Subject: Palletizing robot for our packing lines

We build packing lines for fruit and vegetable growers and sell them through dealers. We need our own four-axis palletizing robot arm with a crate gripper, 300 a year. Our works cost must stay under €30,000, without the control cabinet, which we supply.

The arm must carry 130 kg at the tool face, gripper included, at 3,210 mm reach, because dealers will fit larger grippers later. It turns 180° each way at 130°/s. The two arm joints run at 115°/s, and the tool turns 360° each way at 400°/s. The load must stay level throughout. It must repeat within 0.5 mm.

The gripper takes one 400 x 300 mm crate, up to 240 mm high and 25 kg. The crate has a rim all round, with 12 mm free under it. Crates stand in columns 80 mm apart for cooling air, up to 1,100 mm above the floor, with their centres 1,400 to 2,500 mm from the robot's axis. If air or power fails in mid-swing, the crate must not drop.

Duty is five crates a minute, two shifts, 250 days a year, for five years without a major overhaul. The halls are dusty, 0 to 40 °C, and machines are wiped down, not hosed.

If the control fails at full speed with full load, the turn and both arm joints must end at mechanical stops. A dealer must be able to put them right with cheap parts.

The robot bolts to our floor plate: eight M20 anchors at the corners and mid-sides of a 640 mm square. The tool face is ISO 9409-1-100-6-M8. Supply is 400 V three-phase, 6 kVA on average, and air at 6 bar. With its gripper it may weigh 1,300 kg at most, for the dealers' forklifts.

---

**What 130 kg at 3.2 m asks**

The payload weighs 1,275 N. With both arm links level it stands 2.6 m beyond the shoulder, apart from the wrist's own overhang, and asks 1,275 x 2.6 = 3,300 N m there. With the arm's own weight I estimate up to 7,700 N m at the shoulder and 2,700 N m at the elbow. About the upright axis the payload alone has 130 x 3.21² = 1,340 kg m². The 25 kg crate, lifted at 1.5 g, loads the gripper with 370 N.

The links are 1,200 and 1,400 mm long. The shoulder stands 350 mm out and 700 mm up, and the tool axis 265 mm beyond the wrist. With 260 mm the arm would fall 5 mm short of its reach, because the elbow stops before it is straight.

**Keeping the crate level without a fifth drive**

A driven wrist pivot would need a motor, brake and reducer at the tip, where each kilogram costs the shoulder 9.81 x 2.6 = 26 N m. Two passive parallelograms do the job instead. A rear link holds a bell crank level over the elbow, and a tie rod passes that on to the wrist. This also saves a servo axis, which the cost limit favours.

The price is a poor lever when the forearm points up. At 17° above level the tie rod passes 385 x sin 13° = 87 mm from the wrist pivot. With payload and wrist at 1.5 g and a hard horizontal stop, I estimate 970 N m there, so the rod sees about 11 kN. I design the links for 12 kN. A sleeved pin on the forearm meets the rod's eye before the linkage reaches its dead centre.

**Springs against the shoulder's load**

The shoulder drive is rated 5,300 N m, less than the 7,700 needed. A counterweight giving 4,250 N m on a 0.5 m arm would weigh 4,250 / (9.81 x 0.5) = 870 kg and break the mass limit. A spring balancer on a 130 mm crank gives up to 4,250 N m and leaves the drive at most 3,600 N m to hold. It also lowers the average current.

It holds two pairs of nested 54SiCr6 springs that pull about 13 kN with the arm upright and 37 kN at full lean. Inner and outer coils are of opposite hand, so they cannot mesh.

**Where the elbow motor sits**

Driving the forearm from the shoulder through a 250 mm crank would put 2,700 / 0.25 = 10.8 kN through another link, and its play would grow 5.6 times at the wrist. I put motor and reducer at the elbow. Their 74 kg cost the shoulder 74 x 9.81 x 1.2 = 870 N m, which the balancer helps to carry.

**Four drives and their ratios**

All motors may run at 3,000 rpm, and cycloidal reducers serve every axis.

- Turn: a 25/96 gear pair before a 35.61:1 hollow reducer makes 137:1, so 130°/s needs 2,960 rpm. Peak torque is 7,800 N m.
- Shoulder: 154.8:1. The motor's 43 N m x 154.8 x 0.81 gives about 5,400 N m, of which I count on 5,300; 115°/s needs 2,970 rpm.
- Elbow: 141:1, rated 3,100 N m against 2,700 held, at 2,700 rpm.
- Tool: 41:1, rated 220 N m, at 2,730 rpm.

Setting motor 1 beside the axis leaves the middle free for a cable tube of 68 mm bore. The gear teeth are hobbed and case-hardened but not ground, to save cost. Their 0.2 mm of play lies before the reducer: 0.2 / 120 / 35.61 x 3,210 = 0.15 mm at full reach.

**Iron near the floor, aluminium far out**

At 300 a year, sand castings with machined seats suit the large hollow shapes; steel moulds for parts this size would not pay back. Base, turret, lower arm, rear link and bell crank are ductile iron, cheap and stiff. Forearm, tie rod and wrist are A356 aluminium, because weight there costs most torque.

The lower arm stands about 190 mm beside the payload's plane and is twisted, so it is a closed box with 14 mm walls. The forearm is a tapering box with 10 mm walls. Both need draft from one parting and windows for their cores.

The link pins are ground 42CrMo4, brackets are laser-cut and folded, and stainless sheet serves the jaws and tray. The levelling linkage's pivots run on paired tapered roller bearings, 35 mm at the links and 60 mm at elbow and wrist, so preload takes out their play.

**Stops that are spent and renewed**

At 130°/s the payload, arm and rotor bring about 7 kJ. A mild steel cup folds at about 210 kN over 34 mm and takes it. The shoulder's forward cup takes 4 kJ (265 kN over 15 mm) and each elbow cup 1.2 kJ (110 kN over 11 mm). Each is a turned part held by one screw. Backward, the lower arm meets a polyurethane buffer on the turret.

A fixed stop for the turn would lose at least (60 + 52) / 290 rad, or 22°, between a 60 mm pin and a 52 mm stop. The stop is therefore a dog that tips from one cup to the other, which gives the full 180° each way. The tool axis is limited by the controller alone.

**Holding a crate by its rim**

Two pads squeezing with 360 N each, at a friction of 0.5, hold 360 N: short of the 370 N needed. Six hooks therefore turn in 10 mm under the rim, inside its 12 mm. A rocker and two links keep the jaws centred.

Sprung locks on the two jaw cylinders hold 800 N without air, against up to 420 N in a swing. Each hook cylinder locks at 550 N, against 220 N asked. Motor brakes close when current stops.

Endways the pads' friction holds only 360 N against the swing's 420 N. Each jaw therefore carries two crate stops, folded from the same 5 mm stainless sheet and screwed to its edges, which reach 40 mm round the crate's ends. They stand 5 mm off the ends, to pass them on the way down, and take 10 mm of the 80 mm gap. If one stop took all 420 N at its tip, it would see 420 x 64 / 204 = 132 MPa, and the sheet yields at about 210.

**Cables through the moving joints**

The harness climbs the cable tube, loops out at the shoulder and runs up the lower arm in a sleeve. A saddle on the bell crank guides it near the elbow axis, where the swing draws little length. Under the wrist, 2.5 m of cable and hose lie as a flat spiral in a tray, which winds and unwinds over a full turn each way.

**Building and servicing it**

The turret is built upside down with reducer 1 and the base, then turned over. Lower arm, balancer and forearm follow, each prepared on a bench. Bell crank, rear link and tie rod close the loops; the tool drive goes up into the wrist as one unit. The linkage's pivots have grease nipples, and old grease leaves under outward-facing seal lips. Gauge-pin holes set each axis's zero.

**Check against the brief**

- Payload: met for holding by the drives, with 3,600 of 5,300 N m at the shoulder and 2,700 of 3,100 at the elbow. Over a cycle the shoulder takes 4,200 N m RMS, also within its rating; the elbow's RMS load is still to be worked out. The tilting load on the tool reducer's bearings depends on the gripper's overhang and is to be worked out for each gripper and tested.
- Reach: met. The elbow stops 7° short of straight, which leaves 2,595 mm from shoulder to wrist: 350 + 2,595 + 265 = 3,210 mm.
- Speeds and turning ranges: met, though turn and shoulder need up to 2,970 of the motors' 3,000 rpm. Level load: met by the linkage.
- Repeatability: to be tested.
- Stack: met. At 1,400 and at 2,500 mm the jaw tips rise to at least 1,463 mm, and a 240 mm crate's floor hangs about 180 mm lower, at 1,280 mm against the 1,100 asked.
- Column gap: met only when stacking layer by layer. Beside the crate, jaw, hooks and lever need up to 77 mm when open, but the hook cylinders above it stand out more than 80 mm and would meet a taller column. Is layer by layer enough for your lines? Filling one column before the next would need a new place for these cylinders, and a check that wrist and forearm have room too, since for the lowest crates they come down beside the full column.
- Crate and failure holding: met by the forces above for lifting, for a swing against the jaws and, with the crate stops, for a swing endways. A supply-loss test must confirm it.
- Mass: met by estimate, 1,176 kg of the 1,300 allowed; the first robot must be weighed with its gripper.
- Average power: to be tested.
- Anchors, tool face and supply connections: met, with eight 22 mm holes for M20 on a 640 mm square, six M8 threads on a 100 mm circle round a 63 mm recess, and inlets for the cabinet's power and for air.
- Halls: lip seals, O-rings and paint serve them; to be tested.
- Stops: missed for the shoulder's backward end and the forearm's upper one. All are to be drop-tested, since the cup forces are estimates. In the model the shoulder's backward buffer and the forearm's sleeved pin have no crush cup, and what they can absorb is still to be worked out. Before release both need crush cups, and the lower arm's 14 mm wall must be checked for the force of the backward one. The pin's cup has at most 11° (0.192 rad) to fold before the dead centre, so its 1.2 kJ ask at least 1,200 / 0.192 = 6,250 N m. With the lower arm fully back, the rear link holds this on a lever of 565 x sin 23° = 220 mm, with 28 kN or more: link, bell crank and their pins, designed for 12 kN, must be made for that. How far the forearm dips below level, 117° at most, is limited by the controller alone once the lower arm leans more than 56° forward. There the tool strikes the floor first, so a stop would not help: at 117° the wrist would be at most 700 + 1,200 x cos 56° - 1,400 x sin 117° = 124 mm up, and the tool face is 220 mm below it.
- Five crates a minute and five years' duty: to be tested. With eight-hour shifts they make 5 x 60 x 16 x 250 x 5 = 6 million picks in 20,000 hours, and the lives of reducers, pivot bearings and springs must be calculated for that before release. The spring wire reaches about 950 MPa, with little margin.
- Cost: not costed. Passive levelling, iron castings and unground gears serve it, but whether it stays under €30,000 is open until the parts list is priced, which must come before release.

Two more margins are thin. Balancer and a hard start of axis 1 together tilt reducer 2's bearings with up to 10.4 kN m, against a rating of 10.8. The weight that hangs beside these bearings must still be added to that sum, and the controller must limit the starts of axis 1 to what is then left. The heavy places of base, balancer housing and forearm may hold shrinkage, so first castings must be sectioned. The gripper uses only a fraction of the arm's payload; that is the room left for the dealers' grippers.

design.py (build123d, millimetres) builds the pieces and their assembly, and ends with product, the parts list, where each made piece names the folder of its shop programs. Its other words: bodies: what moves as one, the first standing still; joins: how the copies of a body hold; joints: a tree, each at 0 in the pose drawn; stops: copies that meet at the end of a range; loops: pins that close a linkage; couples: gears, screws, belts and cables; followers: pushed along until they touch; springs: their two ends; cables: drawn only; order: each copy with the way it comes from, and how far; show: about six seconds of the product at work; stands: false if it is held, hung or bolted down; mounted: what a wall, door or bench holds; pushed: stays until it is moved on; carries: the load of its use; yearly: how many are made in a year; spec: the ratings, loads, sizes and flows of such a product; drives: what moves each axis; tools: tool points with their payload; unit: two parts of one bought reducer or screw; tolerances: datums, sizes and fits that matter, by piece. Part 1 of 5:

FILE: design.py
"""Four-axis palletizing robot, 130 kg at 3210 mm, with a crate gripper.

Pieces are drawn with x along the arm's reach, y along the shoulder axis toward the robot's left, and z up.
"""

import math
from collections import defaultdict
from contextlib import contextmanager
from functools import cache
from types import SimpleNamespace as Sizes

from build123d import *


X, Y, Z, O = Vector(1, 0, 0), Vector(0, 1, 0), Vector(0, 0, 1), Vector(0, 0, 0)
CUT = Mode.SUBTRACT

# ---------------------------------------------------------------- words for sizes

PITCH = {3: 0.5, 4: 0.7, 5: 0.8, 6: 1, 8: 1.25, 10: 1.5, 12: 1.75, 16: 2, 20: 2.5}  # ISO 261
CLEAR = {3: 3.4, 4: 4.5, 5: 5.5, 6: 6.6, 8: 9, 10: 11, 12: 13.5, 16: 17.5}  # ISO 273
HEAD = {3: (5.5, 2.5), 4: (7, 3), 5: (8.5, 4), 6: (10, 5), 8: (13, 6), 10: (16, 8), 12: (18, 10), 16: (24, 14)}  # ISO 4762: across, key
DRILL_POINT = 118


def polar(r, angle, y=0):
    """A point in the arm's plane, at an angle above the way forward."""
    return Vector(r * math.cos(math.radians(angle)), y, r * math.sin(math.radians(angle)))


def facing(at, out, x_dir=None):
    """The plane of a face at a point, with its normal out of the metal."""
    return Plane(at, x_dir=x_dir or (X if abs(out.X) < 1e-6 else Z.cross(out)), z_dir=out)


def spots(at, out, points):
    return [facing(at, out).from_local_coords(p) for p in points]


def ring(at, out, circle, count, start=0):
    """Points on a bolt circle: so many evenly spaced, or at a list of angles."""
    angles = count if isinstance(count, list) else [k * 360 / count for k in range(count)]
    return spots(at, out, [(X * circle / 2).rotate(Axis.Z, start + a) for a in angles])


def grid(at, out, along, across):
    return spots(at, out, sorted({(i * along / 2, j * across / 2) for i in (-1, 1) for j in (-1, 1)}))


def mirrored(half):
    """The corners of an outline from those of its right half."""
    return [*half, *((-p[0], *p[1:]) for p in reversed(half))]


def drilled(at, out, d, depth):
    return Sizes(kind="drill", at=at, out=out, d=d, depth=depth)


def reamed(at, out, d, depth):
    return Sizes(kind="ream", at=at, out=out, d=d, depth=depth + 0.6, full=depth, core=d - (0.2 if d <= 13 else 0.25))


def tapped(at, out, d, full, depth=None, pitch=None):
    pitch = pitch or PITCH[d]
    return Sizes(kind="tap", at=at, out=out, d=d, depth=depth or full + 3 * pitch, full=full, pitch=pitch, core=d - pitch)


def seat(at, out, d, depth, lead=1):
    """A bore that something fits, with its lead-in chamfer."""
    return Sizes(kind="seat", at=at, out=out, d=d, depth=depth, lead=lead)


def sunk(at, out, d, depth):
    """A counterbore, spot face or clearance bore."""
    return Sizes(kind="sunk", at=at, out=out, d=d, depth=depth, lead=0)


def stepped(start, outside, inside=(), lead=0.5, seal=None, seal_lead=None):
    """A turned shape along z from start: steps of (diameter, z where it ends), outside and inside, with chamfered corners.

    seal: (diameter, end) of a step that enters a lip seal with that end, which has the long lead of DIN 3760, or one of seal_lead a side.
    """
    def side(steps, way):
        points, z0 = [], start
        for k, (d, z1) in enumerate(steps):
            rise, fall = (way * (d - steps[j][0]) / 2 if 0 <= j < len(steps) else d for j in (k - 1, k + 1))
            cone = seal_lead or round(1 + d / 64, 1)
            (r0, l0), (r1, l1) = ((cone, round(2.4 * cone)) if seal == (d, end) else (lead, lead) for end in (-1, 1))
            points += [(d / 2 - way * r0, z0)] * (rise > lead > 0) + [(d / 2, z0 + l0 * (rise > 0))]
            points += [(d / 2, z1 - l1 * (fall > 0))] + [(d / 2 - way * r1, z1)] * (fall > lead > 0)
            z0 = z1
        return points
    return Sizes(start=start, end=outside[-1][1], outside=side(outside, 1), inside=side(inside, -1))


# ---------------------------------------------------------------- axes and links

SHOULDER_OUT, SHOULDER_UP, ARM_L, FORE_L, WRIST_OUT, FLANGE_DOWN = 350, 700, 1200, 1400, 265, 220
DROOP, ROLLED = 2, 15  # the forearm below level; the flange's turn from where it is mastered
REAR_LEG, FRONT_LEG = polar(565, 154), polar(385, 30)  # the short sides of the two levelling parallelograms
LINK_Y, CAN_Y = 165, 152  # the plane of the rear link and the tie rod, and that of the balancer
SHOULDER = Vector(SHOULDER_OUT, 0, SHOULDER_UP)
HEAD_AT, TIP_AT = Z * ARM_L, X * FORE_L
ELBOW = SHOULDER + HEAD_AT
WRIST_PIVOT = ELBOW + polar(FORE_L, -DROOP)
TOWER_PIVOT = SHOULDER + REAR_LEG
TURN_RANGE, LEAN_BACK, LEAN_FORWARD, FOLD, STRETCH, ROLL_RANGE = 180, 41, 95, 60, 83, 360
RAISE, DIP, OVERRUN = 17, 117, 1  # the forearm's limits above and below level; how far a hard stop lies past the controller's limit
DOWEL, ZERO_PIN = (8, 16), 8  # each axis is mastered by a gauge pin through two reamed holes, one on either side of its joint
DRAFT = 2
CLAMP_HOLE, CLAMP_RECESS = 8, (26, 8)  # hold a casting on the machine's table

# ---------------------------------------------------------------- bought units

# Servo motors: z = 0 is the flange's face and the shaft points to +z.
BIG_MOTOR = Sizes(frame=176, corner=230, flange=18, pilot=114.3, circle=200, m=12, shaft=35, reach=70, key=(10, 3), end_m=8,
                  stator=135, brake=175, encoder=(84, 240), rotor=(104, 100))
LONG_MOTOR = Sizes(**{**vars(BIG_MOTOR), "stator": 165, "brake": 205, "encoder": (84, 270), "rotor": (104, 130)})
SMALL_MOTOR = Sizes(frame=100, corner=134, flange=10, pilot=95, circle=115, m=8, shaft=19, reach=55, key=(6, 2.5), end_m=5,
                    stator=150, brake=192, encoder=(58, 237), rotor=(54, 120))
FLUTES, FLUTE, TERMINAL_BOX = (-18, -6, 6, 18), (5, 6), (50, 56, 9)  # of the wrist motor
PILOT_H, COLLAR_H, AIR_GAP, RUN = 6, 7, 0.5, 0.04
POWER_PLUG, SIGNAL_PLUG, SOCKET_H, PLUG_AXIS, PLUG_NECK = 28, 18, 8, 21, 14  # right-angle plugs: their threads, and where the cable leaves

# Two-stage cycloidal reducers: z = 0 is the face of the case's flange that seats, and the output looks to +z
LOBES = [lobe + a for lobe in (0, 120, 240) for a in (-27, -9, 9, 27)]
REDUCER_1 = Sizes(flange=(440, 30), body=380, spigot=30, front=82, output=(300, 92), rear=(250, 33), circle=410, count=16, m=12,
                  out_circle=250, out_at=12, out_m=16, bore=132)
REDUCER_2 = Sizes(flange=(374, 30), body=328, spigot=25, front=77, output=(280, 87), rear=(250, 53), circle=350, count=48, m=12,
                  out_circle=236, out_at=[lobe + a for lobe in (0, 120, 240) for a in (-32, -16, 0, 16, 32)], out_m=16, bore=53)
REDUCER_3 = Sizes(flange=(325, 30), body=280, spigot=22, front=70, output=(245, 80), rear=(220, 45), circle=304, count=16, m=12,
                  out_circle=200, out_at=LOBES, out_m=16, bore=53)
REDUCER_4 = Sizes(flange=(159, 14), body=133, spigot=12, front=42, output=(112, 50), rear=(100, 16), circle=147, count=16, m=6,
                  out_circle=82, out_at=[15 + 30 * k for k in range(12)], out_m=8, bore=26, dowel=48)
REGISTER, SPUR_ROOM, REAR_ROOM, CORD, GROOVE, GROOVE_AT = 5, 256, 3, 2, (2.8, 1.6), 3.4
SLEEVE_RACE = (150, 40, 56)  # the ball bearing of reducer 1's input: outside, from, to
DRAW_SCREW = {2: 120, 3: 80, 4: 80}  # holds each input gear on its motor's shaft

# Bearings and lip seals: bore, outside, width, and the raceway's taper; locknuts: thread, outside, width, pitch
LINK_BEARING, LINK_SEAL, LINK_NUT = (35, 62, 18, 16), (45, 62, 8), (35, 52, 8, 1.5)  # 32007 X, DIN 3760, KM7
MAIN_BEARING, MAIN_NUT = (60, 95, 23, 16), (60, 80, 11, 2)  # 32012 X, KM12
HUB_SEAL, EAR_SEAL, TUBE_SEAL = (70, 95, 10), (70, 85, 8), (80, 100, 10)
EAR_LEAD = 1  # the wrist's collar and spacer enter their seals from the back, and the lips run close behind this lead
NEEDLE_BEARING, ROD_BUSH, ROD_WIPER = (40, 62, 23, 0), (35.05, 39, 40), (35, 45, 7)  # NA4908, ISO 3547
GEAR_BEARING, THRUST_WASHER, END_PLAY = (95, 120, 13), (32, 54, 1.5), 0.2  # 61819, ISO 6525
ROD_END = Sizes(bore=40, ball=53, width=28, head=94, thick=24, shank=49, length=85, thread=36)  # with a GE 40 ball, ISO 12240
SLIP, EASY = 0.04, 0.1  # off a spigot or pin that is pushed in by hand, and off one that is large or has a dowel beside it
SHAFT_FIT, HOUSING_FIT, BUSH_FIT = 0.02, 0.03, 0.05  # interference of a bearing (m6 on its ground shaft, N7 in its housing) and of a wrapped bush
CONE_FIT = -0.01  # h6, on the links' pins and the elbow axle, which no press can back: their cones slide on, and the locknut clamps them
BUFFER = Sizes(size=(70, 40, 30), holes=36, m=8, floor=8)
STOP_PAD_D, STOP_PAD_T = 36, 3  # polyurethane, on the end of each crush cup
STOP_SLEEVE, STOP_PIN_SEAT = (40, 56, 70), 48  # polyurethane, on the stop pin of the levelling links
NIPPLE_M, NIPPLE_L = 6, 6  # DIN 3405
PLUG_M, PLUG_PITCH, PLUG_L = 16, 1.5, 10  # DIN 908
BIG_SADDLE, SMALL_SADDLE = Sizes(d=68, holes=104, wide=30, t=3, m=6), Sizes(d=28, holes=54, wide=26, t=2, m=5)
USER_SOCKET, AIR_UNION = Sizes(m=25, flange=33, front=26, back=18), Sizes(m=16, flange=22, front=18, back=18)
MOTOR_SOCKET, ENCODER_SOCKET = Sizes(m=32, flange=40, front=26, back=18), Sizes(m=20, flange=28, front=26, back=18)  # no plug fits another's socket
DRAIN_UNION, LINE_GLAND, DRAIN_M = Sizes(m=20, flange=27, front=18, back=18), Sizes(m=16, flange=22, front=18, back=11), 12
COUPLING_L, USER_PLUG_L = 12, 32  # of the thread that holds a plug or a cap on its socket; how far the plug stands out
# The cabinet's two leads cannot be swapped: power enters on the pins of a size 16B housing, the encoders on the sleeves of a size 10B
POWER_INLET = Sizes(size=(43, 113, 29), window=(35, 88), holes=(32, 103), flange=4)
SIGNAL_INLET = Sizes(size=(43, 93, 29), window=(35, 68), holes=(32, 83), flange=4)

# ---------------------------------------------------------------- pivots

EYE_D, EYE_W, EYE_SEAT, BOSS_L, SIDE_GAP = 102, 80, 31, 61, 2
EYE_NEAR, EYE_FAR = LINK_Y - EYE_W / 2, LINK_Y + EYE_W / 2
PIN_FACE = BOSS_L + SIDE_GAP + EYE_W / 2  # from a link's middle to the face that carries its pin
PIN_SHOULDER = BOSS_L + SIDE_GAP + EYE_SEAT - LINK_BEARING[2]
PIN_NUT = 2 * PIN_FACE - PIN_SHOULDER
CAP_D, CAP_CIRCLE, BIG_CAP_D, BIG_CAP_CIRCLE, CAP_T, CAP_SCREWS, CAP_M = 96, 80, 130, 112, 8, 8, 6
SLEEVE_L, PIN_D, CAP_PLAY, WIDE_HOLE = 100, LINK_SEAL[0], 0.5, 7  # ISO 273, coarse, for M6


def cap_taps(centres, out, circle=CAP_CIRCLE):
    return tapped([p for at in centres for p in ring(at, out, circle, CAP_SCREWS)], out, CAP_M, 15)


def pin_shape(nut_at):
    return stepped(-CAP_T, [(CAP_D, 0), (PIN_D - SLIP, PIN_SHOULDER), (LINK_BEARING[0] + CONE_FIT, PIN_NUT), (LINK_NUT[0], nut_at + LINK_NUT[2] + 1)],
                   seal=(PIN_D - SLIP, 1))


def eye_cuts(ends):
    """Two bearing seats with a shoulder between them in each eye of a link."""
    return [*(seat([at + out * EYE_W / 2 for at in ends], out, LINK_BEARING[1] - HOUSING_FIT, EYE_SEAT) for out in (Y, -Y)),
            sunk([at + Y * (EYE_W / 2 - EYE_SEAT) for at in ends], Y, LINK_BEARING[1] - 7, EYE_W - 2 * EYE_SEAT)]


def case_cuts(unit, at, out, through=None):
    """Where a reducer's case seats: spigot bore, room for its spur gears, tapped holes."""
    return [seat([at], out, unit.body, unit.spigot + 2),
            sunk([at - out * (unit.spigot + 2)], out, SPUR_ROOM, unit.rear[1] + REAR_ROOM - unit.spigot - 2),
            tapped(ring(at, out, unit.circle, unit.count), out, unit.m, 2 * unit.m + 4, through)]


def motor_cuts(motor, at, out, bore, wall, through=None):
    return [seat([at], out, motor.pilot, PILOT_H + 1), sunk([at - out * (PILOT_H + 1)], out, bore, wall - PILOT_H - 1),
            tapped(ring(at, out, motor.circle, 4, 45), out, motor.m, through or 2 * motor.m + 2)]


LINK_PIN, TOWER_PIN = pin_shape(PIN_NUT), pin_shape(PIN_NUT + SLEEVE_L)
TOWER_SLEEVE = stepped(0, [(PIN_D - SLIP, SLEEVE_L)], [(LINK_BEARING[0] + 0.1, SLEEVE_L)], seal=(PIN_D - SLIP, -1))
LINK_CAP = stepped(-CAP_T, [(CAP_D, 0), (LINK_BEARING[1] - CAP_PLAY, 3)], lead=1)
BIG_CAP = stepped(-CAP_T, [(BIG_CAP_D, 0), (MAIN_BEARING[1] - CAP_PLAY, 3)], lead=1)
CAP_HOLES = [drilled(ring(-Z * CAP_T, -Z, CAP_CIRCLE, CAP_SCREWS), -Z, WIDE_HOLE, CAP_T)]
BIG_CAP_HOLES = [drilled(ring(-Z * CAP_T, -Z, BIG_CAP_CIRCLE, CAP_SCREWS), -Z, WIDE_HOLE, CAP_T)]
NIPPLE_HOLE, PULLER_HOLE = [tapped([-Z * CAP_T], -Z, NIPPLE_M, CAP_T + 5)], [tapped([-Z * CAP_T], -Z, 10, 16)]  # in the middle of a cap, and of a pin's flange
HOLE_PLUG = stepped(-6, [(CLAMP_HOLE, 0), (CLAMP_HOLE + 4, 1.5)])

# ---------------------------------------------------------------- hard stops

TIGHT = 0.08
# A run into a stop at speed folds a mild steel cup, which is then renewed; a drive that stalls against it does not
# With the full payload axis 1 brings 7 kJ (210 kN over 34 mm), axis 2 4 kJ (265 kN over 15) and axis 3 1.2 kJ (110 kN over 11), their rotors included.
TURN_CUP = Sizes(d=45, bore=34, length=72, floor=10)
SHOULDER_CUP, ELBOW_CUP = Sizes(d=36, bore=22, length=58, floor=5), Sizes(d=36, bore=28, length=42, floor=4)
TURN_CUP_TAP = [tapped([Z * TURN_CUP.length], Z, 8, TURN_CUP.floor + 3)]
CUP_M, CUP_PLUG_L = 5, 8  # the screw through the floor of each smaller cup, and the stem of the pad in its mouth
# Each block stands with its foot in a milled pocket, whose end takes the blow; its screws only hold it down
STOP_BLOCK = Sizes(size=(76, 44), corner=6, high=40, sunk=18, holes=30, m=16, head=24, cup_z=20, cup_seat=4)
STOP_BLOCK_CUTS = [sunk(grid(Z * STOP_BLOCK.high, Z, STOP_BLOCK.holes, 0), Z, 26, STOP_BLOCK.high - STOP_BLOCK.head),
                   drilled(grid(Z * STOP_BLOCK.head, Z, STOP_BLOCK.holes, 0), Z, CLEAR[STOP_BLOCK.m], STOP_BLOCK.head + STOP_BLOCK.sunk),
                   *(seat([out * STOP_BLOCK.size[0] / 2 + Z * STOP_BLOCK.cup_z], out, SHOULDER_CUP.d, STOP_BLOCK.cup_seat, 0.5) for out in (X, -X)),
                   *(tapped([out * (STOP_BLOCK.size[0] / 2 - STOP_BLOCK.cup_seat) + Z * STOP_BLOCK.cup_z], out, CUP_M, 12) for out in (X, -X))]
SHOULDER_STOP, ELBOW_STOP = (STOP_BLOCK.size[0] / 2 - STOP_BLOCK.cup_seat + cup.length + STOP_PAD_T for cup in (SHOULDER_CUP, ELBOW_CUP))  # from the block's middle to the pad's face
STOP_PIN = stepped(-STOP_PIN_SEAT, [(STOP_SLEEVE[0] + TIGHT, STOP_SLEEVE[2]), (50, STOP_SLEEVE[2] + 6)], lead=1)
# Axis 1: a pin under the turret tips a dog in the base over from one crush cup to the other, so that the turret turns a little past 180 degrees either way
STRIKER_D, STRIKER_SEAT, STRIKER_L = 60, 80, 78
STRIKER_PIN = stepped(-STRIKER_SEAT, [(STRIKER_D + TIGHT, STRIKER_L)], lead=1)
DOG_OUT, DOG_R, DOG_Z, DOG_T, DOG_HALF, DOG_L, DOG_TILT, DOG_PIN = X.rotate(Axis.Z, 135), 284, 64, 50, 26, 196, 23, (20, 90)
DOG = [(DOG_HALF, -DOG_HALF, DOG_HALF - 1), (DOG_HALF, DOG_L + DOG_HALF, DOG_HALF - 1)]  # a half, about its pin
DOG_CUTS = [drilled([Z * DOG_T / 2], Z, DOG_PIN[0] + 0.25, DOG_T)]
DOG_AT, DOG_WALL, DOG_ROOM, DOG_PLAY = DOG_OUT * DOG_R + Z * DOG_Z, 48, 32, 1
DOG_KEEPER = DOG_AT + DOG_OUT * DOG_WALL + Z * 22  # a washer here shuts the pin in its blind hole
DOG_CUP_L, ABUTMENT, ABUTMENT_T = 138, DOG_HALF + STOP_PAD_T + TURN_CUP.length, 29


def by_dog(across, along):
    """A point beside the dog as it lies on one of its cups."""
    return tuple(Vector(across, along).rotate(Axis.Z, -DOG_TILT))[:2]


DOG_POCKET = [(86, -30, 10), by_dog(ABUTMENT, 40), by_dog(ABUTMENT, 200)]
DOG_HOUSING = [(122, -44), by_dog(ABUTMENT + ABUTMENT_T, 40), (*by_dog(ABUTMENT + ABUTMENT_T, 176), 8)]
DOG_CUPS = [(spots(DOG_AT, DOG_OUT, [p])[0], spots(O, DOG_OUT, [out])[0]) for p, out in zip(mirrored([by_dog(ABUTMENT, DOG_CUP_L)]), mirrored([by_dog(-1, 0)]))]

# ---------------------------------------------------------------- base

FOOT, FOOT_T, FOOT_PARTING, ANCHOR, ANCHOR_D = 700, 30, 10, 320, 22
DRUM_D, DRUM_H, DRUM_WALL, BASE_TOP, BASE_CEILING = 510, 195, 22, 205, 170
BASE_SEAT_D, BASE_PAD_D, GUSSET_T = 340, 290, 22
GUSSETS, GUSSET_TOE = {-45: (240, 175), 45: (240, 175), 135: (326, 46)}, (425, 20)  # angle: radius and height of the top
BOX_X, BOX_Y, BOX_H, BOX_WALL = (-285, -130), (-340, -90), 200, 20
SHEET, PLATE = 3, 5  # of covers, and of brackets that stand out or are tapped
PANEL_AT, PANEL, PANEL_WINDOW = Vector(BOX_X[0], -215, 113), (226, 150), (186, 110)
PANEL_SCREWS = [(a, b) for a in (-103, 0, 103) for b in (-66, 66)]
PANEL_HARNESS, PANEL_USER, PANEL_AIR, PANEL_DRAIN = [(-65, 0), (-10, 0)], [(55, 25)], [(33, -25)], [(72, -25)]
INLETS = dict(zip(PANEL_HARNESS, (POWER_INLET, SIGNAL_INLET)))
BATTERY_AT, BATTERY_COVER, COVER_T = Vector(BOX_X[1], -288, 108), (80, 116, 40), 1.5
BATTERY_SCREWS = [(-10, b) for b in (-68, 68)]
EARTH_AT, LUG_T, LUG_MOUTH = Vector(BOX_X[1] - BOX_WALL - 8, -240, 150), 1, Vector(20, 0, 4)
BOARD, BOARD_HOLES, BOARD_AT, BOARD_LIFT = (66, 46, 1.6), (56, 36), BATTERY_AT + Z * 28, 8
CELL_PACK, CELL_HOLES, CELL_AT, LEAD_HOLE = (52, 30, 18), 62, BATTERY_AT - Z * 36, BATTERY_AT - Z * 8
BOARD_IN, BOARD_OUT = (-16, -15), (9, -15)  # the board's two sockets
TUBE_BORE, TUBE_FLANGE, TUBE_CIRCLE, TUBE_TOP = 68, 110, 96, 420
OUTPUT_RING, TUBE_RING = 160, TUBE_SEAL[0]  # bores of the O-rings that shut the grease room of axis 1 from below
DRAIN_AT = (X * 69).rotate(Axis.Z, -75) + Z * BASE_CEILING  # the lowest place of that room; a hose leads from it to the connector plate
BUSHING = Sizes(bore=60, flange=78, high=9, spigot=15)  # rounds each mouth of the cable tube
BASE_SADDLE_RUN = X.rotate(Axis.Z, 39)
BASE_SADDLE, BASE_SADDLE_ALONG = -BASE_SADDLE_RUN * 168 + Z * 130, Z.cross(BASE_SADDLE_RUN)
BASE_POSTS = [BASE_SADDLE + BASE_SADDLE_ALONG * way * BIG_SADDLE.holes / 2 for way in (-1, 1)]
MASTER_ANGLE, MASTER_R = -122, 345
MASTER_OUT = X.rotate(Axis.Z, MASTER_ANGLE)
ZERO_1 = MASTER_OUT * MASTER_R + Z * BASE_TOP
EYEBOLTS = [Vector(x, y, FOOT_T) for x, y in ((ANCHOR, 240), (ANCHOR, -240), (-ANCHOR, -55), (-240, ANCHOR))]  # for four M20 hoist rings, from either side
ANCHORS = [Vector(i * ANCHOR, j * ANCHOR, FOOT_T) for i in (-1, 0, 1) for j in (-1, 0, 1) if i or j]  # for M20
BASE_CLAMPS = [drilled([Vector(x, y, FOOT_T) for x, y in ((ANCHOR, 160), (ANCHOR, -160), (-ANCHOR, 240), (-60, -ANCHOR))], Z, CLAMP_HOLE, FOOT_T)]
BASE_CUTS = [seat([Z * BASE_TOP], Z, REDUCER_1.output[0], REGISTER),
             sunk([Z * (BASE_TOP - REGISTER)], Z, OUTPUT_RING + 2 * CORD + 0.5, GROOVE[1]),
             sunk([Z * BASE_CEILING], -Z, TUBE_RING + 2 * GROOVE[0], GROOVE[1]),
             seat([Z * (BASE_TOP - REGISTER - GROOVE[1])], Z, TUBE_SEAL[0], BASE_TOP - REGISTER - GROOVE[1] - BASE_CEILING),
             sunk(ANCHORS, Z, 40, 2), drilled([p - Z * 2 for p in ANCHORS], Z, ANCHOR_D, FOOT_T),
             drilled(ring(Z * (BASE_TOP - REGISTER), Z, REDUCER_1.out_circle, REDUCER_1.out_at), Z, CLEAR[16], BASE_TOP - BASE_CEILING),
             reamed([Vector(ANCHOR, y, FOOT_T) for y in (-80, 80)], Z, 12, FOOT_T + 1),
             tapped(ring(Z * BASE_CEILING, -Z, TUBE_CIRCLE, 4), -Z, 6, 15),
             tapped(spots(PANEL_AT, -X, PANEL_SCREWS), -X, 6, 18),
             tapped(spots(BATTERY_AT, X, BATTERY_SCREWS), X, 5, 11),
             tapped(grid(BOARD_AT, X, *BOARD_HOLES) + grid(CELL_AT, X, CELL_HOLES, 0), X, 3, 8),
             tapped([EARTH_AT], -X, 6, 13),
             drilled([LEAD_HOLE], X, 12, BOX_WALL + 5),
             tapped(EYEBOLTS, Z, 20, FOOT_T + 5), tapped(BASE_POSTS, -Z, BIG_SADDLE.m, 12),
             tapped([DRAIN_AT], -Z, DRAIN_M, 14, BASE_TOP - BASE_CEILING, PLUG_PITCH),
             reamed([ZERO_1], Z, ZERO_PIN, 14), reamed([DOG_AT + DOG_OUT * DOG_WALL], DOG_OUT, *DOG_PIN), tapped([DOG_KEEPER], DOG_OUT, 8, 26),
             *(drilled([at - out * ABUTMENT_T], -out, CLEAR[8], ABUTMENT_T) for at, out in DOG_CUPS)]
CABLE_TUBE = stepped(-CAP_T, [(TUBE_FLANGE, 0), (TUBE_SEAL[0] - SLIP, TUBE_TOP - BASE_CEILING)], [(TUBE_BORE, TUBE_TOP - BASE_CEILING)],
                     lead=1, seal=(TUBE_SEAL[0] - SLIP, 1))
TUBE_HOLES = [drilled(ring(-Z * CAP_T, -Z, TUBE_CIRCLE, 4), -Z, CLEAR[6], CAP_T)]

# ---------------------------------------------------------------- axis 1 gears

MODULE, PINION_TEETH, WHEEL_TEETH, GEAR_W, BACKLASH, GEAR_Z = 2.5, 25, 96, 25, 0.1, 345
GEAR_CIRCLE, GEAR_PILOT, GEAR_PILOT_H, GEAR_WEB, PINION_L = 116, 94, 6, 16, 64
# The flanks run as hobbed and case-hardened, with backlash for the quench, where a gear maker would grind them
GEAR_ROOF, GEAR_BORE = 378, TUBE_SEAL[0] + 4
# The gear's hub runs in a ball bearing in the turret's roof; the reducer holds the other end of its sleeve.
CENTRE_GEAR = stepped(0, [(MODULE * (WHEEL_TEETH + 2), GEAR_W), (GEAR_BEARING[0] + 5, GEAR_ROOF - GEAR_Z), (GEAR_BEARING[0] + SHAFT_FIT, GEAR_ROOF + GEAR_BEARING[2] - GEAR_Z)],
                      [(GEAR_PILOT, GEAR_PILOT_H + 1), (GEAR_BORE, GEAR_ROOF + GEAR_BEARING[2] - GEAR_Z)])
TUBE_SEAL_Z = GEAR_ROOF + GEAR_BEARING[2] + 1  # the bearing's outer ring floats in its seat
GEAR_HOLES = [drilled(ring(Z * GEAR_WEB, Z, GEAR_CIRCLE, 6), Z, CLEAR[8], GEAR_WEB), sunk(ring(Z * GEAR_W, Z, GEAR_CIRCLE, 6), Z, 14, GEAR_W - GEAR_WEB)]
PINION = stepped(0, [(MODULE * (PINION_TEETH + 2), GEAR_W + 2), (52, PINION_L)], [(BIG_MOTOR.shaft, PINION_L)])
KEYWAY_TO = BIG_MOTOR.shaft / 2 + 3.3  # DIN 6885
END_WASHER = (9, 44, 4)

# ---------------------------------------------------------------- balancer

CRANK_R, CRANK_LEAD = 130, 10  # the crank is past its dead centre when the arm stands upright
TRUNNION, CRANK = Vector(-170, CAN_Y, SHOULDER_UP), polar(CRANK_R, 180 - CRANK_LEAD)
ROD_LINE = SHOULDER + CRANK + Y * CAN_Y - TRUNNION
# The four springs pull 13 kN with the arm upright and 37 kN at full lean: 330 to 950 MPa (Wahl), and a range of 250 MPa over a pick from 10 to 50 degrees.
SPRING = Sizes(wire=17, outer=146, coils=9, free=490, fitted=395)  # wound right-handed
INNER_SPRING = Sizes(wire=12.5, outer=106, coils=12.5, free=480, fitted=387)  # wound left-handed, so that the coils cannot mesh
SPRING_WIRE = "chrome-silicon 54SiCr6, induction-tempered, 1950 MPa"
# Both ends of each spring stand on a spigot: across, high
SPIGOTS = [(s.outer - 2 * s.wire - 1.5, (SPRING.fitted - INNER_SPRING.fitted) / 2 + more) for s, more in ((SPRING, 0), (INNER_SPRING, 8))]
SPRING_Z, CAN_D, CAN_BORE, CAN_REAR, CAN_FLOOR, CAN_FRONT, CAN_NOSE = 94, 172, 152, -272, 160, 178, 212
WAIST, WAIST_ROOM, CAN_BOSS, CAN_BOSS_D, CAN_FLANGE, END_PLATE_T = 124, 102, 88, 92, (176, 372, 16, 50), 12
CAN_RIB = (62, 216, 12)  # across the floor; it holds the rod's bush
END_SCREWS = [(way * a, b) for way in (-1, 1) for a, b in ((60, -166), (72, 0), (60, 166))]
ROD_D, ROD_PITCH, ROD_THREAD, STROKE = 35, 1.5, 50, (-3, 176)
YOKE_T, YOKE_D, YOKE_FLATS, YOKE_WAIST = 32, 152, 140, WAIST_ROOM - 6
# The bored length leaves the yoke free until the shoulder's cup is fully crushed
GUIDE_BORE, GUIDE_STRIP = (156, 225), Sizes(t=4, wide=9.7, arc=140, z=-22, groove=10, cutter=50)  # the yoke slides on two strips in the bored ends of the housing
GROOVE_R = GUIDE_BORE[0] / 2 - EASY - GUIDE_STRIP.t
YOKE_AT = CAN_FLOOR - SPRING.fitted
ROD_START = YOKE_AT - YOKE_T
ROD_EYE = ROD_LINE.length
ROD_L = round(ROD_EYE - ROD_END.length + ROD_END.thread - 2 - ROD_START)
BALANCER_ROD = stepped(0, [(ROD_D, ROD_THREAD + 5), (ROD_D - EASY, ROD_L - ROD_THREAD - 5), (ROD_D, ROD_L)], lead=1)
TRUNNION_FORK, TRUNNION_FACE = 91, 144  # from the balancer's middle
CAN_CLAMPS = [*(drilled([X * x + out * WAIST / 2 for x in (-220, -110, 120)], out, CLAMP_HOLE, 20) for out in (Y, -Y)),
              drilled(grid(X * CAN_NOSE, X, 0, 2 * SPRING_Z), X, CLAMP_HOLE, 70)]
CAN_CUTS = [*(seat([out * CAN_BOSS], out, NEEDLE_BEARING[1] - HOUSING_FIT, NEEDLE_BEARING[2]) for out in (Y, -Y)),
            # A thrust washer behind each needle bearing backs the inner ring while its pin goes in, and then keeps the housing centred between the pins.
            *(sunk([out * (CAN_BOSS - NEEDLE_BEARING[2])], out, THRUST_WASHER[1] + 0.5, THRUST_WASHER[2] + END_PLAY) for out in (Y, -Y)),
            seat([X * CAN_NOSE], X, ROD_WIPER[1], ROD_WIPER[2] + 1),
            seat([X * (CAN_NOSE - ROD_WIPER[2] - 1)], X, ROD_BUSH[1] - BUSH_FIT, ROD_BUSH[2], 0.5),
            sunk([X * (CAN_FLOOR + 4)], X, ROD_D + 1.5, 4),
            seat([Vector(CAN_REAR, 0, z) for z in (-SPRING_Z, SPRING_Z)], -X, *GUIDE_BORE),
            tapped(spots(X * CAN_REAR, -X, END_SCREWS), -X, 8, 19)]
TRUNNION_PIN = stepped(-CAP_T, [(CAP_D, 0), (PIN_D - SLIP, TRUNNION_FACE - CAN_BOSS), (NEEDLE_BEARING[0] + SHAFT_FIT, TRUNNION_FACE - CAN_BOSS + NEEDLE_BEARING[2])])
# A class 12.9 screw draws the crank pin down on the floor of its seat, so that it cannot rock; the rod end's ball has end play under its head
CRANK_FACE, CRANK_SEAT, CRANK_M = CAN_Y - ROD_END.width / 2, 22, 16
CRANK_PIN_L = CRANK_SEAT + ROD_END.width + END_PLAY
CRANK_HEAD = CRANK + Y * (CRANK_FACE - CRANK_SEAT + CRANK_PIN_L)
CRANK_PIN = stepped(-CAP_T, [(48, 0), (ROD_END.bore - SLIP, CRANK_PIN_L)], [(CLEAR[CRANK_M], CRANK_PIN_L)])
# Two screws in these holes push the yoke, to take the load off the crank pin when it is fitted or drawn; plugs shut them in service.
JACK_TAPS = [tapped(grid(Z * END_PLATE_T, Z, 0, 2 * SPRING_Z), Z, PLUG_M, END_PLATE_T + 3, pitch=PLUG_PITCH)]
YOKE_CUTS = [tapped([O], Z, ROD_D, YOKE_T + 2 * ROD_PITCH, pitch=ROD_PITCH)]

# ---------------------------------------------------------------- turret

TURRET_SEAT = BASE_TOP - REGISTER + REDUCER_1.output[1]
RIM_R, RIM_Z, RIM_PARTING, DECK_Z, MOTOR_1_Z, COLLAR = 345, (312, 352), 318, 398, 415, (152, 410)
DECK = [(0, DECK_Z), (255, DECK_Z, 60), (RIM_R - 2, RIM_Z[1], 12), (RIM_R, RIM_PARTING), (RIM_R - 4, RIM_Z[0]), (240, RIM_Z[0]), (240, TURRET_SEAT), (0, TURRET_SEAT)]
DECK_GROOVE = [(327, TURRET_SEAT), (323, 338), (250, 376), (234, 376), (228, 370), (225, TURRET_SEAT)]
DECK_RIBS = {-45: 120, 88: 36, 111: 36, 134: 36}  # angle and width: across that groove, under the striker pin and the tower
GEAR_ROOM, PINION_ROOM = [(0, TURRET_SEAT), (180, TURRET_SEAT), (177, GEAR_ROOF - 6), (171, GEAR_ROOF), (0, GEAR_ROOF)], 80
RIM_LUGS, RIM_LUG, RIM_LUG_R = (MASTER_ANGLE, -32, 12, 56), (70, 110, 46), 370
MOTOR_1_AT = Vector(0, -MODULE * (PINION_TEETH + WHEEL_TEETH) / 2, MOTOR_1_Z)
CHEEK_R, CHEEK_Y, CHEEK_SEAT, MOTOR_2_Y, CHEEK_PARTING = 202, (-77, 45), 5, -108, 22
CHEEK = [(0, MOTOR_2_Y), (138, MOTOR_2_Y), (164, CHEEK_Y[0]), (CHEEK_R - 3, CHEEK_Y[0], 14), (CHEEK_R, CHEEK_PARTING), (CHEEK_R - 1, CHEEK_Y[1]), (0, CHEEK_Y[1])]
CHEEK_ROOM = [(0, MOTOR_2_Y + 22), (126, MOTOR_2_Y + 22), (153, -54), (154, CHEEK_SEAT), (0, CHEEK_SEAT)]  # between the motor and reducer 2
TURRET_TOP, TURRET_LEFT, FOOT_W = 1024, 350, 18
CHEEK_FOOT, WALL_FOOT, FAR_FOOT = SHOULDER + Vector(0, CHEEK_PARTING + 4, CHEEK_R + 1), Vector(-167, 35, 1013), Vector(-173, 254.5, 1013)
RIM_FOOT = Vector(0, RIM_R + 1, 328)
PEDESTAL, PEDESTAL_Y = [(105, 380), (255, 380), (336, 328, 10), (510, 520, 120), (540, 680), (160, 720)], (-75, 38)
PEDESTAL_ROOM, PEDESTAL_WINDOW = [(140, 415, 12), (372, 405, 12), (492, 538, 8), (400, 507, 60), (290, 507, 60), (162, 580, 8)], Vector(260, 0, 448)
STOP_R, STOP_FACE, ARM_BUFFER_ANGLE, ARM_LUG_ANGLE = 228, 45, 92, -24
STOP_LUG_ANGLE = ARM_BUFFER_ANGLE - LEAN_FORWARD - OVERRUN
STOP_LUG = [(185, -STOP_FACE), (256, -STOP_FACE, 6), (232, -101, 22), (133, -139)]  # along and across the crush cup's radius
ZERO_2 = polar(212, ARM_LUG_ANGLE)
STRIKER_AT, STRIKER_BOSS = -DOG_OUT * 290 + Z * (TURRET_SEAT + 2), 104
LUG_HOLE = SHOULDER + polar(STOP_R, -22, CHEEK_Y[1] - 64)
NEAR_WALL, NEAR_WALL_Y = [(-332, 345), (-255, 380), (-85, 380), (-94, 1012, 62), (-222, 1012, 70), (-295, 865, 120), (-295, 600, 200)], (10, 60)
NEAR_POCKET, POCKET_Y = [(-107, 850, 14), (-107, 998, 48), (-214, 998, 58), (-270, 885, 14)], 42
FAR_WALL, FAR_WALL_Y = [(-250, 330), (30, 330), (-94, 780, 200), (-94, 1012, 62), (-222, 1012, 70), (-285, 865, 120), (-285, 600, 200)], (243, 266)
FAR_BUTTRESS, BUTTRESS_Y = [(-246, 334), (24, 334), (-98, 778, 200), (-98, 872, 14), (-281, 872, 14), (-281, 600, 200)], 293
TOWER_FOOT, TOWER_BRIDGE = ((-268, 60), (150, 312)), [(-272, 340), (-240, 340), (-250, 466, 12), (-278, 466, 12)]
TOWER_PARTINGS = (35, 146, 254)  # of the near wall, the bridge and the far wall
TOWER_WEB = [(-20, 20), (56, 20), (54, 50, 10), (-20, 50)]  # squares the top of the near boss
TOWER_BUFFER_OUT = polar(1, LEAN_BACK + 1)
TOWER_BUFFER_AT = TOWER_PIVOT + TOWER_BUFFER_OUT * 74 + Y * 234
MASTER_AT, MASTER_PLATE, MASTER_HOLES, MASTER_DOWELS = MASTER_OUT * RIM_LUG_R + Z * 330, (84, 132, 45), 28, 64
# The saddles of the cables of motors 1 and 2: place, way out, line of their screws
MOTOR_SADDLES = {1: (Vector(-135, NEAR_WALL_Y[0], 600), -Y, X), 2: (Vector(126, -12, 590), -X, Y)}
DECK_SADDLE, DECK_SADDLE_ALONG = Vector(145, 150, DECK_Z), (X - Y).normalized()
TURRET_PLUGS = [(Vector(-95, -22, DECK_Z), Z), (Vector(-45, 100, DECK_Z), Z), *((SHOULDER + polar(110, a, MOTOR_2_Y), -Y) for a in (0, -90))]
TURRET_CLAMPS = [drilled(ring(Z * (RIM_Z[0] - 2 + RIM_LUG[2]), Z, 2 * RIM_LUG_R - 32, list(RIM_LUGS)), Z, CLAMP_HOLE, RIM_LUG[2]),
                 drilled([LUG_HOLE + Y * 62], Y, CLAMP_HOLE, 64),
                 drilled([Vector(-302, NEAR_WALL_Y[0], 440)], -Y, CLAMP_HOLE, 52),
                 drilled(ring(Z * 382, Z, 580, [-170, -150, -80, 25, 45, 70]), Z, CLAMP_HOLE, 32),
                 drilled(grid(PEDESTAL_WINDOW + Y * PEDESTAL_Y[0], -Y, 100, 0), -Y, CLAMP_HOLE, 24)]
TURRET_CUTS = [*case_cuts(REDUCER_1, Z * TURRET_SEAT, -Z)[::2],
               seat([Z * GEAR_ROOF], -Z, GEAR_BEARING[1], TUBE_SEAL_Z - GEAR_ROOF), seat([Z * TUBE_SEAL_Z], -Z, TUBE_SEAL[1], TUBE_SEAL[2]),
               sunk([Z * COLLAR[1]], Z, 86, COLLAR[1] - TUBE_SEAL_Z - TUBE_SEAL[2] + 1),
               *motor_cuts(BIG_MOTOR, MOTOR_1_AT, Z, 74, MOTOR_1_Z - GEAR_ROOF + 1),
               sunk([SHOULDER + Y * CHEEK_Y[1]], Y, REDUCER_2.flange[0] + 4, CHEEK_Y[1] - CHEEK_SEAT),
               *case_cuts(REDUCER_2, SHOULDER + Y * CHEEK_SEAT, Y, through=CHEEK_SEAT - CHEEK_Y[0] + 1)[::2],
               *motor_cuts(BIG_MOTOR, SHOULDER + Y * MOTOR_2_Y, -Y, 60, 22, through=26),
               seat([TOWER_PIVOT + Y * (LINK_Y + PIN_FACE)], Y, PIN_D, BOSS_L),
               seat([TOWER_PIVOT + Y * POCKET_Y], -Y, PIN_D, EYE_NEAR - SIDE_GAP - POCKET_Y),
               *(seat([TRUNNION + out * TRUNNION_FACE], out, PIN_D, TRUNNION_FACE - TRUNNION_FORK) for out in (Y, -Y)),
               cap_taps([TOWER_PIVOT + Y * (LINK_Y + PIN_FACE)], Y),
               *(cap_taps([TRUNNION + out * TRUNNION_FACE], out) for out in (Y, -Y)),
               *(tapped([at], out, PLUG_M, 14, 24, PLUG_PITCH) for at, out in TURRET_PLUGS),
               tapped([DECK_SADDLE + DECK_SADDLE_ALONG * way * BIG_SADDLE.holes / 2 for way in (-1, 1)], Z, 6, 12),
               tapped(grid(MASTER_AT, MASTER_OUT, MASTER_HOLES, 0), MASTER_OUT, 6, 12), reamed(grid(MASTER_AT, MASTER_OUT, MASTER_DOWELS, 0), MASTER_OUT, DOWEL[0], 11),
               reamed([SHOULDER + ZERO_2 + Y * (CHEEK_Y[1] - 2)], Y, ZERO_PIN, 16), seat([STRIKER_AT], -Z, STRIKER_D, STRIKER_SEAT),
               *(tapped([at + along * way * SMALL_SADDLE.holes / 2 for way in (-1, 1)], out, SMALL_SADDLE.m, 12) for at, out, along in MOTOR_SADDLES.values()),
               tapped(grid(TOWER_BUFFER_AT, TOWER_BUFFER_OUT, 0, BUFFER.holes), TOWER_BUFFER_OUT, BUFFER.m, 15)]
HOOD_W, HOOD_H, HOOD_Z, HOOD_FOOT, HOOD_SLOT = 76, 44, (-22, -226), 55, 28  # over the plugs of motor 2; its slot drops over the power plug's neck
HOOD_SCREWS = [Vector(x, BIG_MOTOR.frame / 2, z) for x in (-48, 48) for z in (-35, -156)]

# ---------------------------------------------------------------- lower arm

# Rows: along the arm, back, front, right side, left side.
ARM_ROWS = [(-64, 30, 140, 64, 152), (-30, -10, 155, 62, 196), (15, -60, 160, 60, 226), (90, -130, 160, 58, 242), (170, -158, 160, 58, 278),
            (250, -156, 160, 62, 284), (330, -136, 158, 94, 284), (430, -110, 157, 105, 283), (660, -105, 156, 105, 280),
            (920, -105, 154, 106, 278), (1040, -105, 153, 107, 274), (1085, -100, 150, 108, 256), (1125, -90, 140, 110, 196)]
ARM_WALL, ARM_CORNER, ARM_PARTING, ARM_ROOM = 14, 26, 190, (90, 1040)
# Reducer 2 reaches deep into the foot, so that the balancer pulls only 121 mm from the middle of its main bearings
ARM_FACE, ARM_RIM, ARM_SEAT, ARM_PLATE, ARM_POCKET_R, ARM_FOOT_R = 52, 89, CHEEK_SEAT + REDUCER_2.output[1], 121, 148, 192
ARM_FOOT = [(0, ARM_FACE), (ARM_FOOT_R - 1.5, ARM_FACE), (ARM_FOOT_R, ARM_RIM), (ARM_FOOT_R - 14, ARM_PLATE), (0, ARM_PLATE)]
ARM_FOOT_TOP = [(-170, 60), (-138, 264, 30), (40, 264, 120), (150, 165, 120), (175, 60)]
ARM_MOUTH = [(-50, 120), (-330, 300), (-330, -260), (60, -260), (95, -80)]  # where the balancer's rod swings
ARM_LUG, ARM_LUG_AT = [(-60, 46), (25, 23, 20), (25, -23, 20), (-60, -46)], polar(STOP_R, ARM_LUG_ANGLE, ARM_FACE + 7)
FORE_SEAT = 100
HEAD_R, HEAD_Y, HEAD_FLOOR = 182, (FORE_SEAT + 3, 205), FORE_SEAT + REDUCER_3.output[1]
FORE_BUFFER_R, FORE_BUFFER_ANGLE = 208, 110
FLARE_FACE = [tuple(Vector(r, ELBOW_STOP - 2).rotate(Axis.Z, FORE_BUFFER_ANGLE + STRETCH + OVERRUN))[:2] for r in (236, 130)]
HEAD_FLARE = [(-62, -350, 6), (-80, -350, 6), (-112, -245, 150), (*FLARE_FACE[0], 8), FLARE_FACE[1], (-60, -95)]
FLARE_ROOM = [(-50, -245), (-96, -245), (-158, -152), (-50, -130)]
# The lug that stops the elbow's fold runs on round the barrel as a rib, with a toe ahead of its face
HEAD_LUG, HUB_ROOM_R = [(174, 20), (180, -ELBOW_STOP, 6), (236, -ELBOW_STOP, 8), (155, -215, 100), (-30, -168)], 128
HEAD_LUG_Y = (HEAD_Y[0] + 1, HEAD_Y[0] + 35)  # the tie rod passes beside it
HEAD_LUG_ANGLE = FORE_BUFFER_ANGLE - FOLD - OVERRUN
ZERO_3 = polar(202, 13)  # in line with the forearm level
ARM_WINDOW, ARM_WINDOW_AT = (54, 78, 18), Vector(160, 168, 158)
ARM_RIB, ARM_PAD = [(108, 400, 8), (150, 330, 8), (150, 625, 8), (108, 625, 8)], [(-118, 268, 8), (-20, 268, 8), (-20, 305, 8), (-118, 305, 8)]
HATCH, HATCH_WINDOW, HATCH_SCREWS = (130, 66), (84, 40), (108, 44)  # over the core holes
ARM_SIDE, ARM_HATCH = 287, Vector(-20, 287, 900)
ARM_SADDLES = [Vector(x, ARM_SIDE, z) for x, z in ((-20, 420), (-20, 780))]
ARM_BUFFER_AT = polar(STOP_R, ARM_BUFFER_ANGLE, ARM_FACE - 4) + polar(SHOULDER_STOP - STOP_FACE, ARM_BUFFER_ANGLE + 90)
ARM_PLUGS = [polar(206, a, ARM_FACE) for a in (56, 69)]  # blind holes for a stop that shortens the swing, shut with plugs until one is fitted
ARM_PAD_HOLES = [Vector(x, 66, 287) for x in (-96, -42)]
ARM_SCREWS, ARM_SUNK = ring(Y * ARM_PLATE, Y, REDUCER_2.out_circle, REDUCER_2.out_at, CRANK_LEAD), 13
AXLE_CIRCLE, AXLE_PILOT, AXLE_T = 100, 50, 16


def buffer_holes(at, angle):
    return [at + polar(way * STOP_BLOCK.holes / 2, angle + 90) for way in (-1, 1)]


def block_taps(at, out, angle):
    return tapped(buffer_holes(at - out * STOP_BLOCK.sunk, angle), out, STOP_BLOCK.m, 32)


ARM_BLOCK = (ARM_BUFFER_AT, -Y, ARM_BUFFER_ANGLE)
ARM_CLAMPS = [drilled([polar(STOP_R, ARM_LUG_ANGLE, ARM_RIM)], Y, CLAMP_HOLE, ARM_RIM - ARM_LUG_AT.Y),
              drilled([HEAD_AT + polar(221, 21, HEAD_LUG_Y[1])], Y, CLAMP_HOLE, HEAD_LUG_Y[1] - HEAD_LUG_Y[0])]
ARM_CUTS = [sunk([Y * ARM_FACE], -Y, REDUCER_2.body + 8, ARM_SEAT - REGISTER - ARM_FACE), seat([Y * (ARM_SEAT - REGISTER)], -Y, REDUCER_2.output[0], REGISTER),
            sunk(ARM_SCREWS, Y, 26, ARM_SUNK), drilled([p - Y * (ARM_PLATE - ARM_SEAT) for p in ARM_SCREWS], -Y, CLEAR[16], ARM_PLATE - ARM_SUNK - ARM_SEAT),
            seat([CRANK + Y * CRANK_FACE], Y, ROD_END.bore, CRANK_SEAT), tapped([CRANK + Y * ARM_SEAT], -Y, CRANK_M, CRANK_FACE - CRANK_SEAT - ARM_SEAT + 2 * PITCH[CRANK_M]),
            sunk([HEAD_AT + Y * HEAD_Y[0]], -Y, REDUCER_3.flange[0] + 8, HEAD_FLOOR - REGISTER - HEAD_Y[0]),
            seat([HEAD_AT + Y * (HEAD_FLOOR - REGISTER)], -Y, REDUCER_3.output[0], REGISTER),
            seat([HEAD_AT + Y * HEAD_Y[1]], Y, AXLE_PILOT, 10),
            drilled(ring(HEAD_AT + Y * HEAD_FLOOR, Y, REDUCER_3.out_circle, LOBES), -Y, CLEAR[16], HEAD_Y[1] - HEAD_FLOOR),
            tapped(ring(HEAD_AT + Y * HEAD_Y[1], Y, AXLE_CIRCLE, 8), Y, 8, 15),
            block_taps(*ARM_BLOCK), tapped(ARM_PAD_HOLES, -Y, 10, 14),
            reamed([ZERO_2 + Y * ARM_RIM], Y, ZERO_PIN, ARM_RIM - ARM_FACE),
            reamed([HEAD_AT + ZERO_3 + Y * HEAD_LUG_Y[0]], -Y, ZERO_PIN, HEAD_LUG_Y[1] - HEAD_LUG_Y[0] + 1),
            tapped(ARM_PLUGS, -Y, PLUG_M, 14, pitch=PLUG_PITCH),
            tapped(grid(ARM_HATCH, Y, *HATCH_SCREWS[::-1]), Y, 5, 11),
            tapped([p for at in ARM_SADDLES for p in grid(at, Y, BIG_SADDLE.holes, 0)], Y, 6, 12)]

# ---------------------------------------------------------------- bell crank, rear link, tie rod

HUB_D, HUB_Y, HUB_SEAT, CRANK_PARTING, CRANK_T = 144, (224, 308), 38, 247, 38
BELL = [(0, -62, 60), (345, 150, 20), (322, 235, 20), (-10, 172, 300), (-502, 292, 20), (-516, 203, 20), (-78, 126, 24), (-72, -20, 40)]
BELL_POCKETS = [[(75, 55, 8), (255, 160, 8), (250, 196, 8), (-5, 148, 100), (-65, 160, 8), (-55, 85, 8), (20, 92, 60)],
                [(-110, 152, 6), (-110, 172, 6), (-435, 252, 8), (-440, 214, 8)]]
BELL_CLAMPS = [drilled([Vector(x, CRANK_PARTING + CRANK_T / 2, z) for x, z in ((170, 72), (-87, 158))], Y, CLAMP_HOLE, CRANK_T)]
# The stay guides the harness close to the elbow's axis, where the arm's swing draws little of it
STAY = [(46, 160, 6), (170, 182, 6), (166, 216, 10), (78, 318, 8), (46, 296, 8)]
STAY_SCREWS = [Vector(x, CRANK_PARTING + CRANK_T / 2, z) for x, z in ((60, 173), (156, 191))]
STAY_SADDLE, STAY_RUN = Vector(100, CRANK_PARTING + CRANK_T / 2 + PLATE, 254), polar(1, 35)
BELL_CUTS = [*(seat([Y * y], out, MAIN_BEARING[1] - HOUSING_FIT, HUB_SEAT) for y, out in zip(HUB_Y, (-Y, Y))),
             sunk([Y * (HUB_Y[1] - HUB_SEAT)], Y, 86, HUB_Y[1] - HUB_Y[0] - 2 * HUB_SEAT),
             seat([leg + Y * (LINK_Y + PIN_FACE) for leg in (REAR_LEG, FRONT_LEG)], Y, PIN_D, BOSS_L),
             cap_taps([leg + Y * (LINK_Y + PIN_FACE) for leg in (REAR_LEG, FRONT_LEG)], Y), cap_taps([Y * HUB_Y[1]], Y, BIG_CAP_CIRCLE),
             tapped(STAY_SCREWS, Y, 6, 12)]
AXLE_SHOULDER, AXLE_NUT = HUB_Y[0] + HUB_SEAT - MAIN_BEARING[2] - HEAD_Y[1], HUB_Y[1] - HUB_SEAT + MAIN_BEARING[2] - HEAD_Y[1]
ELBOW_AXLE = stepped(-8, [(AXLE_PILOT - SLIP, 0), (120, AXLE_T), (HUB_SEAL[0], AXLE_SHOULDER),
                          (MAIN_BEARING[0] + CONE_FIT, AXLE_NUT), (MAIN_NUT[0], AXLE_NUT + MAIN_NUT[2])], seal=(HUB_SEAL[0], 1))
AXLE_HOLES = [sunk(ring(Z * AXLE_T, Z, AXLE_CIRCLE, 8), Z, 15, 8), drilled(ring(Z * (AXLE_T - 8), Z, AXLE_CIRCLE, 8), Z, CLEAR[8], AXLE_T - 8)]

BOW, BOW_DEPTH, BOW_W, BOW_FLANGE, BOW_WEB = 205, 78, 68, 11, 16
BOW_R = (ARM_L ** 2 / 4 + BOW ** 2) / (2 * BOW)
BOW_CENTRE, BOW_POCKETS, BOW_HOLES = Vector(BOW_R - BOW, 0, ARM_L / 2), [(152, 177), (183, 205)], (149, 180, 208)  # angles about the bow's centre
BOW_PAD, BOW_PAD_Y = (52, 84, 25), BOW_W / 2 + 2  # an oval round each hole
REAR_LINK_CLAMPS = [drilled([BOW_CENTRE + polar(BOW_R, a, BOW_PAD_Y) for a in BOW_HOLES], Y, CLAMP_HOLE, 2 * BOW_PAD_Y)]
REAR_LINK_CUTS = [*eye_cuts([O, HEAD_AT]), cap_taps([HEAD_AT - Y * EYE_W / 2], -Y), tapped([X * EYE_D / 2], X, NIPPLE_M, 9, 26)]
TIE_DEPTH, TIE_W, TIE_FLANGE, TIE_WEB, TIE_BAYS, TIE_RIB, TIE_END = 54, 44, 8, 12, 5, 30, 85
# A hollow in the underside clears the lower arm's head when the forearm is at its lowest: where, radius, deep
TIE_HOLLOW = (-FRONT_LEG.dot(polar(1, -DIP)), 200, 3)
TIE_CLAMPS = [drilled([Vector(k * FORE_L / TIE_BAYS, TIE_W / 2, 0) for k in range(1, TIE_BAYS)], Y, CLAMP_HOLE, TIE_W)]
TIE_CUTS = [*eye_cuts([O, TIP_AT]), cap_taps([-Y * EYE_W / 2], -Y), cap_taps([TIP_AT + Y * EYE_W / 2], Y)]

# ---------------------------------------------------------------- forearm

# Rows: along the arm, underside, top, right side, left side.
FORE_ROWS = [(20, -160, 160, -15, 92), (150, -147, 147, -19, 90), (350, -121, 121, -56, 84), (540, -100, 102, -78, 78), (850, -76, 80, -70, 70),
             (1100, -62, 64, -59, 59), (1290, -56, 55, -48, 48), (1400, -52, 52, -45, 45)]
FORE_WALL, FORE_CORNER, FORE_PARTING, FORE_ROOM = 10, 24, 14, (90, 1330)
ROOT_D, ROOT_Y, MOTOR_3_Y, MOTOR_WELL, TIP_D, TIP_W = 340, -20, 30, 256, 126, 100
FORE_HEEL = [(-150, -60), (-128, -166, 14), (60, -158), (60, -60)]
FORE_WEDGE = [(70, -120), (95, -182, 8), (290, -118), (290, -90)]
LINK_STOP_AT, LINK_STOP_BOSS = Vector(410, 96, 3), 72  # the tie rod's eye meets this pin 11 degrees short of the links' dead centre
FORE_ZERO = ZERO_3 + Y * (FORE_SEAT - 1)
FORE_LUG, FORE_LUG_T = [(140, 84), (242, 58, 14), (242, -58, 14), (140, -84)], 62
FORE_BUFFER_AT = polar(FORE_BUFFER_R, FORE_BUFFER_ANGLE, FORE_SEAT)
FORE_BLOCK = (FORE_BUFFER_AT, Y, FORE_BUFFER_ANGLE)
FORE_BANDS, FORE_BAND = (660, 992, 1170), (12, 2)  # raised round the arm: where; wide, high
ELBOW_PAD, ELBOW_PAD_SIZE, ELBOW_SCREWS = Vector(574, -82, -5), (108, 136), [(a, b) for a in (-32, 24) for b in (-50, 30)]
NAME_PAD, NAME_PAD_SIZE = Vector(835, -77, 0), (290, 100)
NAME_PAD_ROOM = [size - 2 * FORE_WALL for size in NAME_PAD_SIZE]  # keeps the wall even behind that pad
CLAMP_PAD, CLAMP_PLATE, CLAMP_SCREWS = Vector(1080, -66, 0), (150, 78), (120, 56)
FORE_HATCHES = [Vector(285, 92, 0), Vector(1090, 65, 0)]
# The guard over the encoder of motor 3 is a hat on the motor's end face; behind, its walls are cut back for the encoder's cable.
GUARD_X, GUARD_FOOT_Y, GUARD_Y, GUARD_W, GUARD_HOLE = (-160, 75), MOTOR_3_Y - BIG_MOTOR.brake, -216, 96, 72
GUARD_FOOT, GUARD_LIP = 52, 20
GUARD_PLAN = [(GUARD_X[0], GUARD_Y), (GUARD_X[1], GUARD_Y), (GUARD_X[1], GUARD_FOOT_Y - 12, 3), (GUARD_FOOT, GUARD_FOOT_Y - 12, 3), (GUARD_FOOT, GUARD_FOOT_Y),
              (-GUARD_FOOT, GUARD_FOOT_Y), (-GUARD_FOOT, GUARD_Y + GUARD_LIP, 8), (GUARD_X[0], GUARD_Y + GUARD_LIP, 8)]  # seen from above
GUARD_TAPS = tapped(grid(-Z * BIG_MOTOR.brake, -Z, 144, 64), -Z, 5, 11)  # in the motor's end face
POST_X, POST_Z, POST_W, POST_T, POST_END, POST_SADDLE = 93, 132, 30, 6, -188, -122
POST_SCREWS = [Vector(x, ROOT_Y, POST_Z) for x in (40, 65)]
FORE_PLUGS = [polar(104, a, MOTOR_3_Y) for a in (90, -90)]
FORE_CLAMPS = [drilled([Vector(-118, 32, -146)], Y, CLAMP_HOLE, 46),
               drilled([Vector(ELBOW_PAD.X, 77.5, -20), Vector(1280, 49, -20)], Y, CLAMP_HOLE, 18), drilled([Vector(1280, -49, -20)], -Y, CLAMP_HOLE, 18),
               drilled([ELBOW_PAD - Z * 15], -Y, CLAMP_HOLE, 18)]  # the elbow plate covers the last
FORE_CUTS = [*case_cuts(REDUCER_3, Y * FORE_SEAT, Y), sunk([Y * ROOT_Y], -Y, MOTOR_WELL, MOTOR_3_Y - ROOT_Y),
             *motor_cuts(BIG_MOTOR, Y * MOTOR_3_Y, -Y, 60, 22, through=26), seat([TIP_AT + Y * TIP_W / 2], Y, MAIN_BEARING[0], TIP_W),
             block_taps(*FORE_BLOCK),
             seat([LINK_STOP_AT], Y, STOP_SLEEVE[0], STOP_PIN_SEAT), reamed([FORE_ZERO], Y, ZERO_PIN, 10),
             tapped(POST_SCREWS, -Y, 6, 12), tapped(spots(ELBOW_PAD, -Y, ELBOW_SCREWS), -Y, 6, 12),
             tapped(grid(CLAMP_PAD, -Y, *CLAMP_SCREWS), -Y, 6, 12), tapped(grid(CLAMP_PAD, -Y, 0, SMALL_SADDLE.holes), -Y, 5, 11),
             *(tapped(grid(at, Y, *HATCH_SCREWS), Y, 5, 11, 22) for at in FORE_HATCHES),
             tapped(FORE_PLUGS, -Y, PLUG_M, 14, 24, PLUG_PITCH)]
ELBOW_PLATE_X, ELBOW_PLATE_END = 626, -280
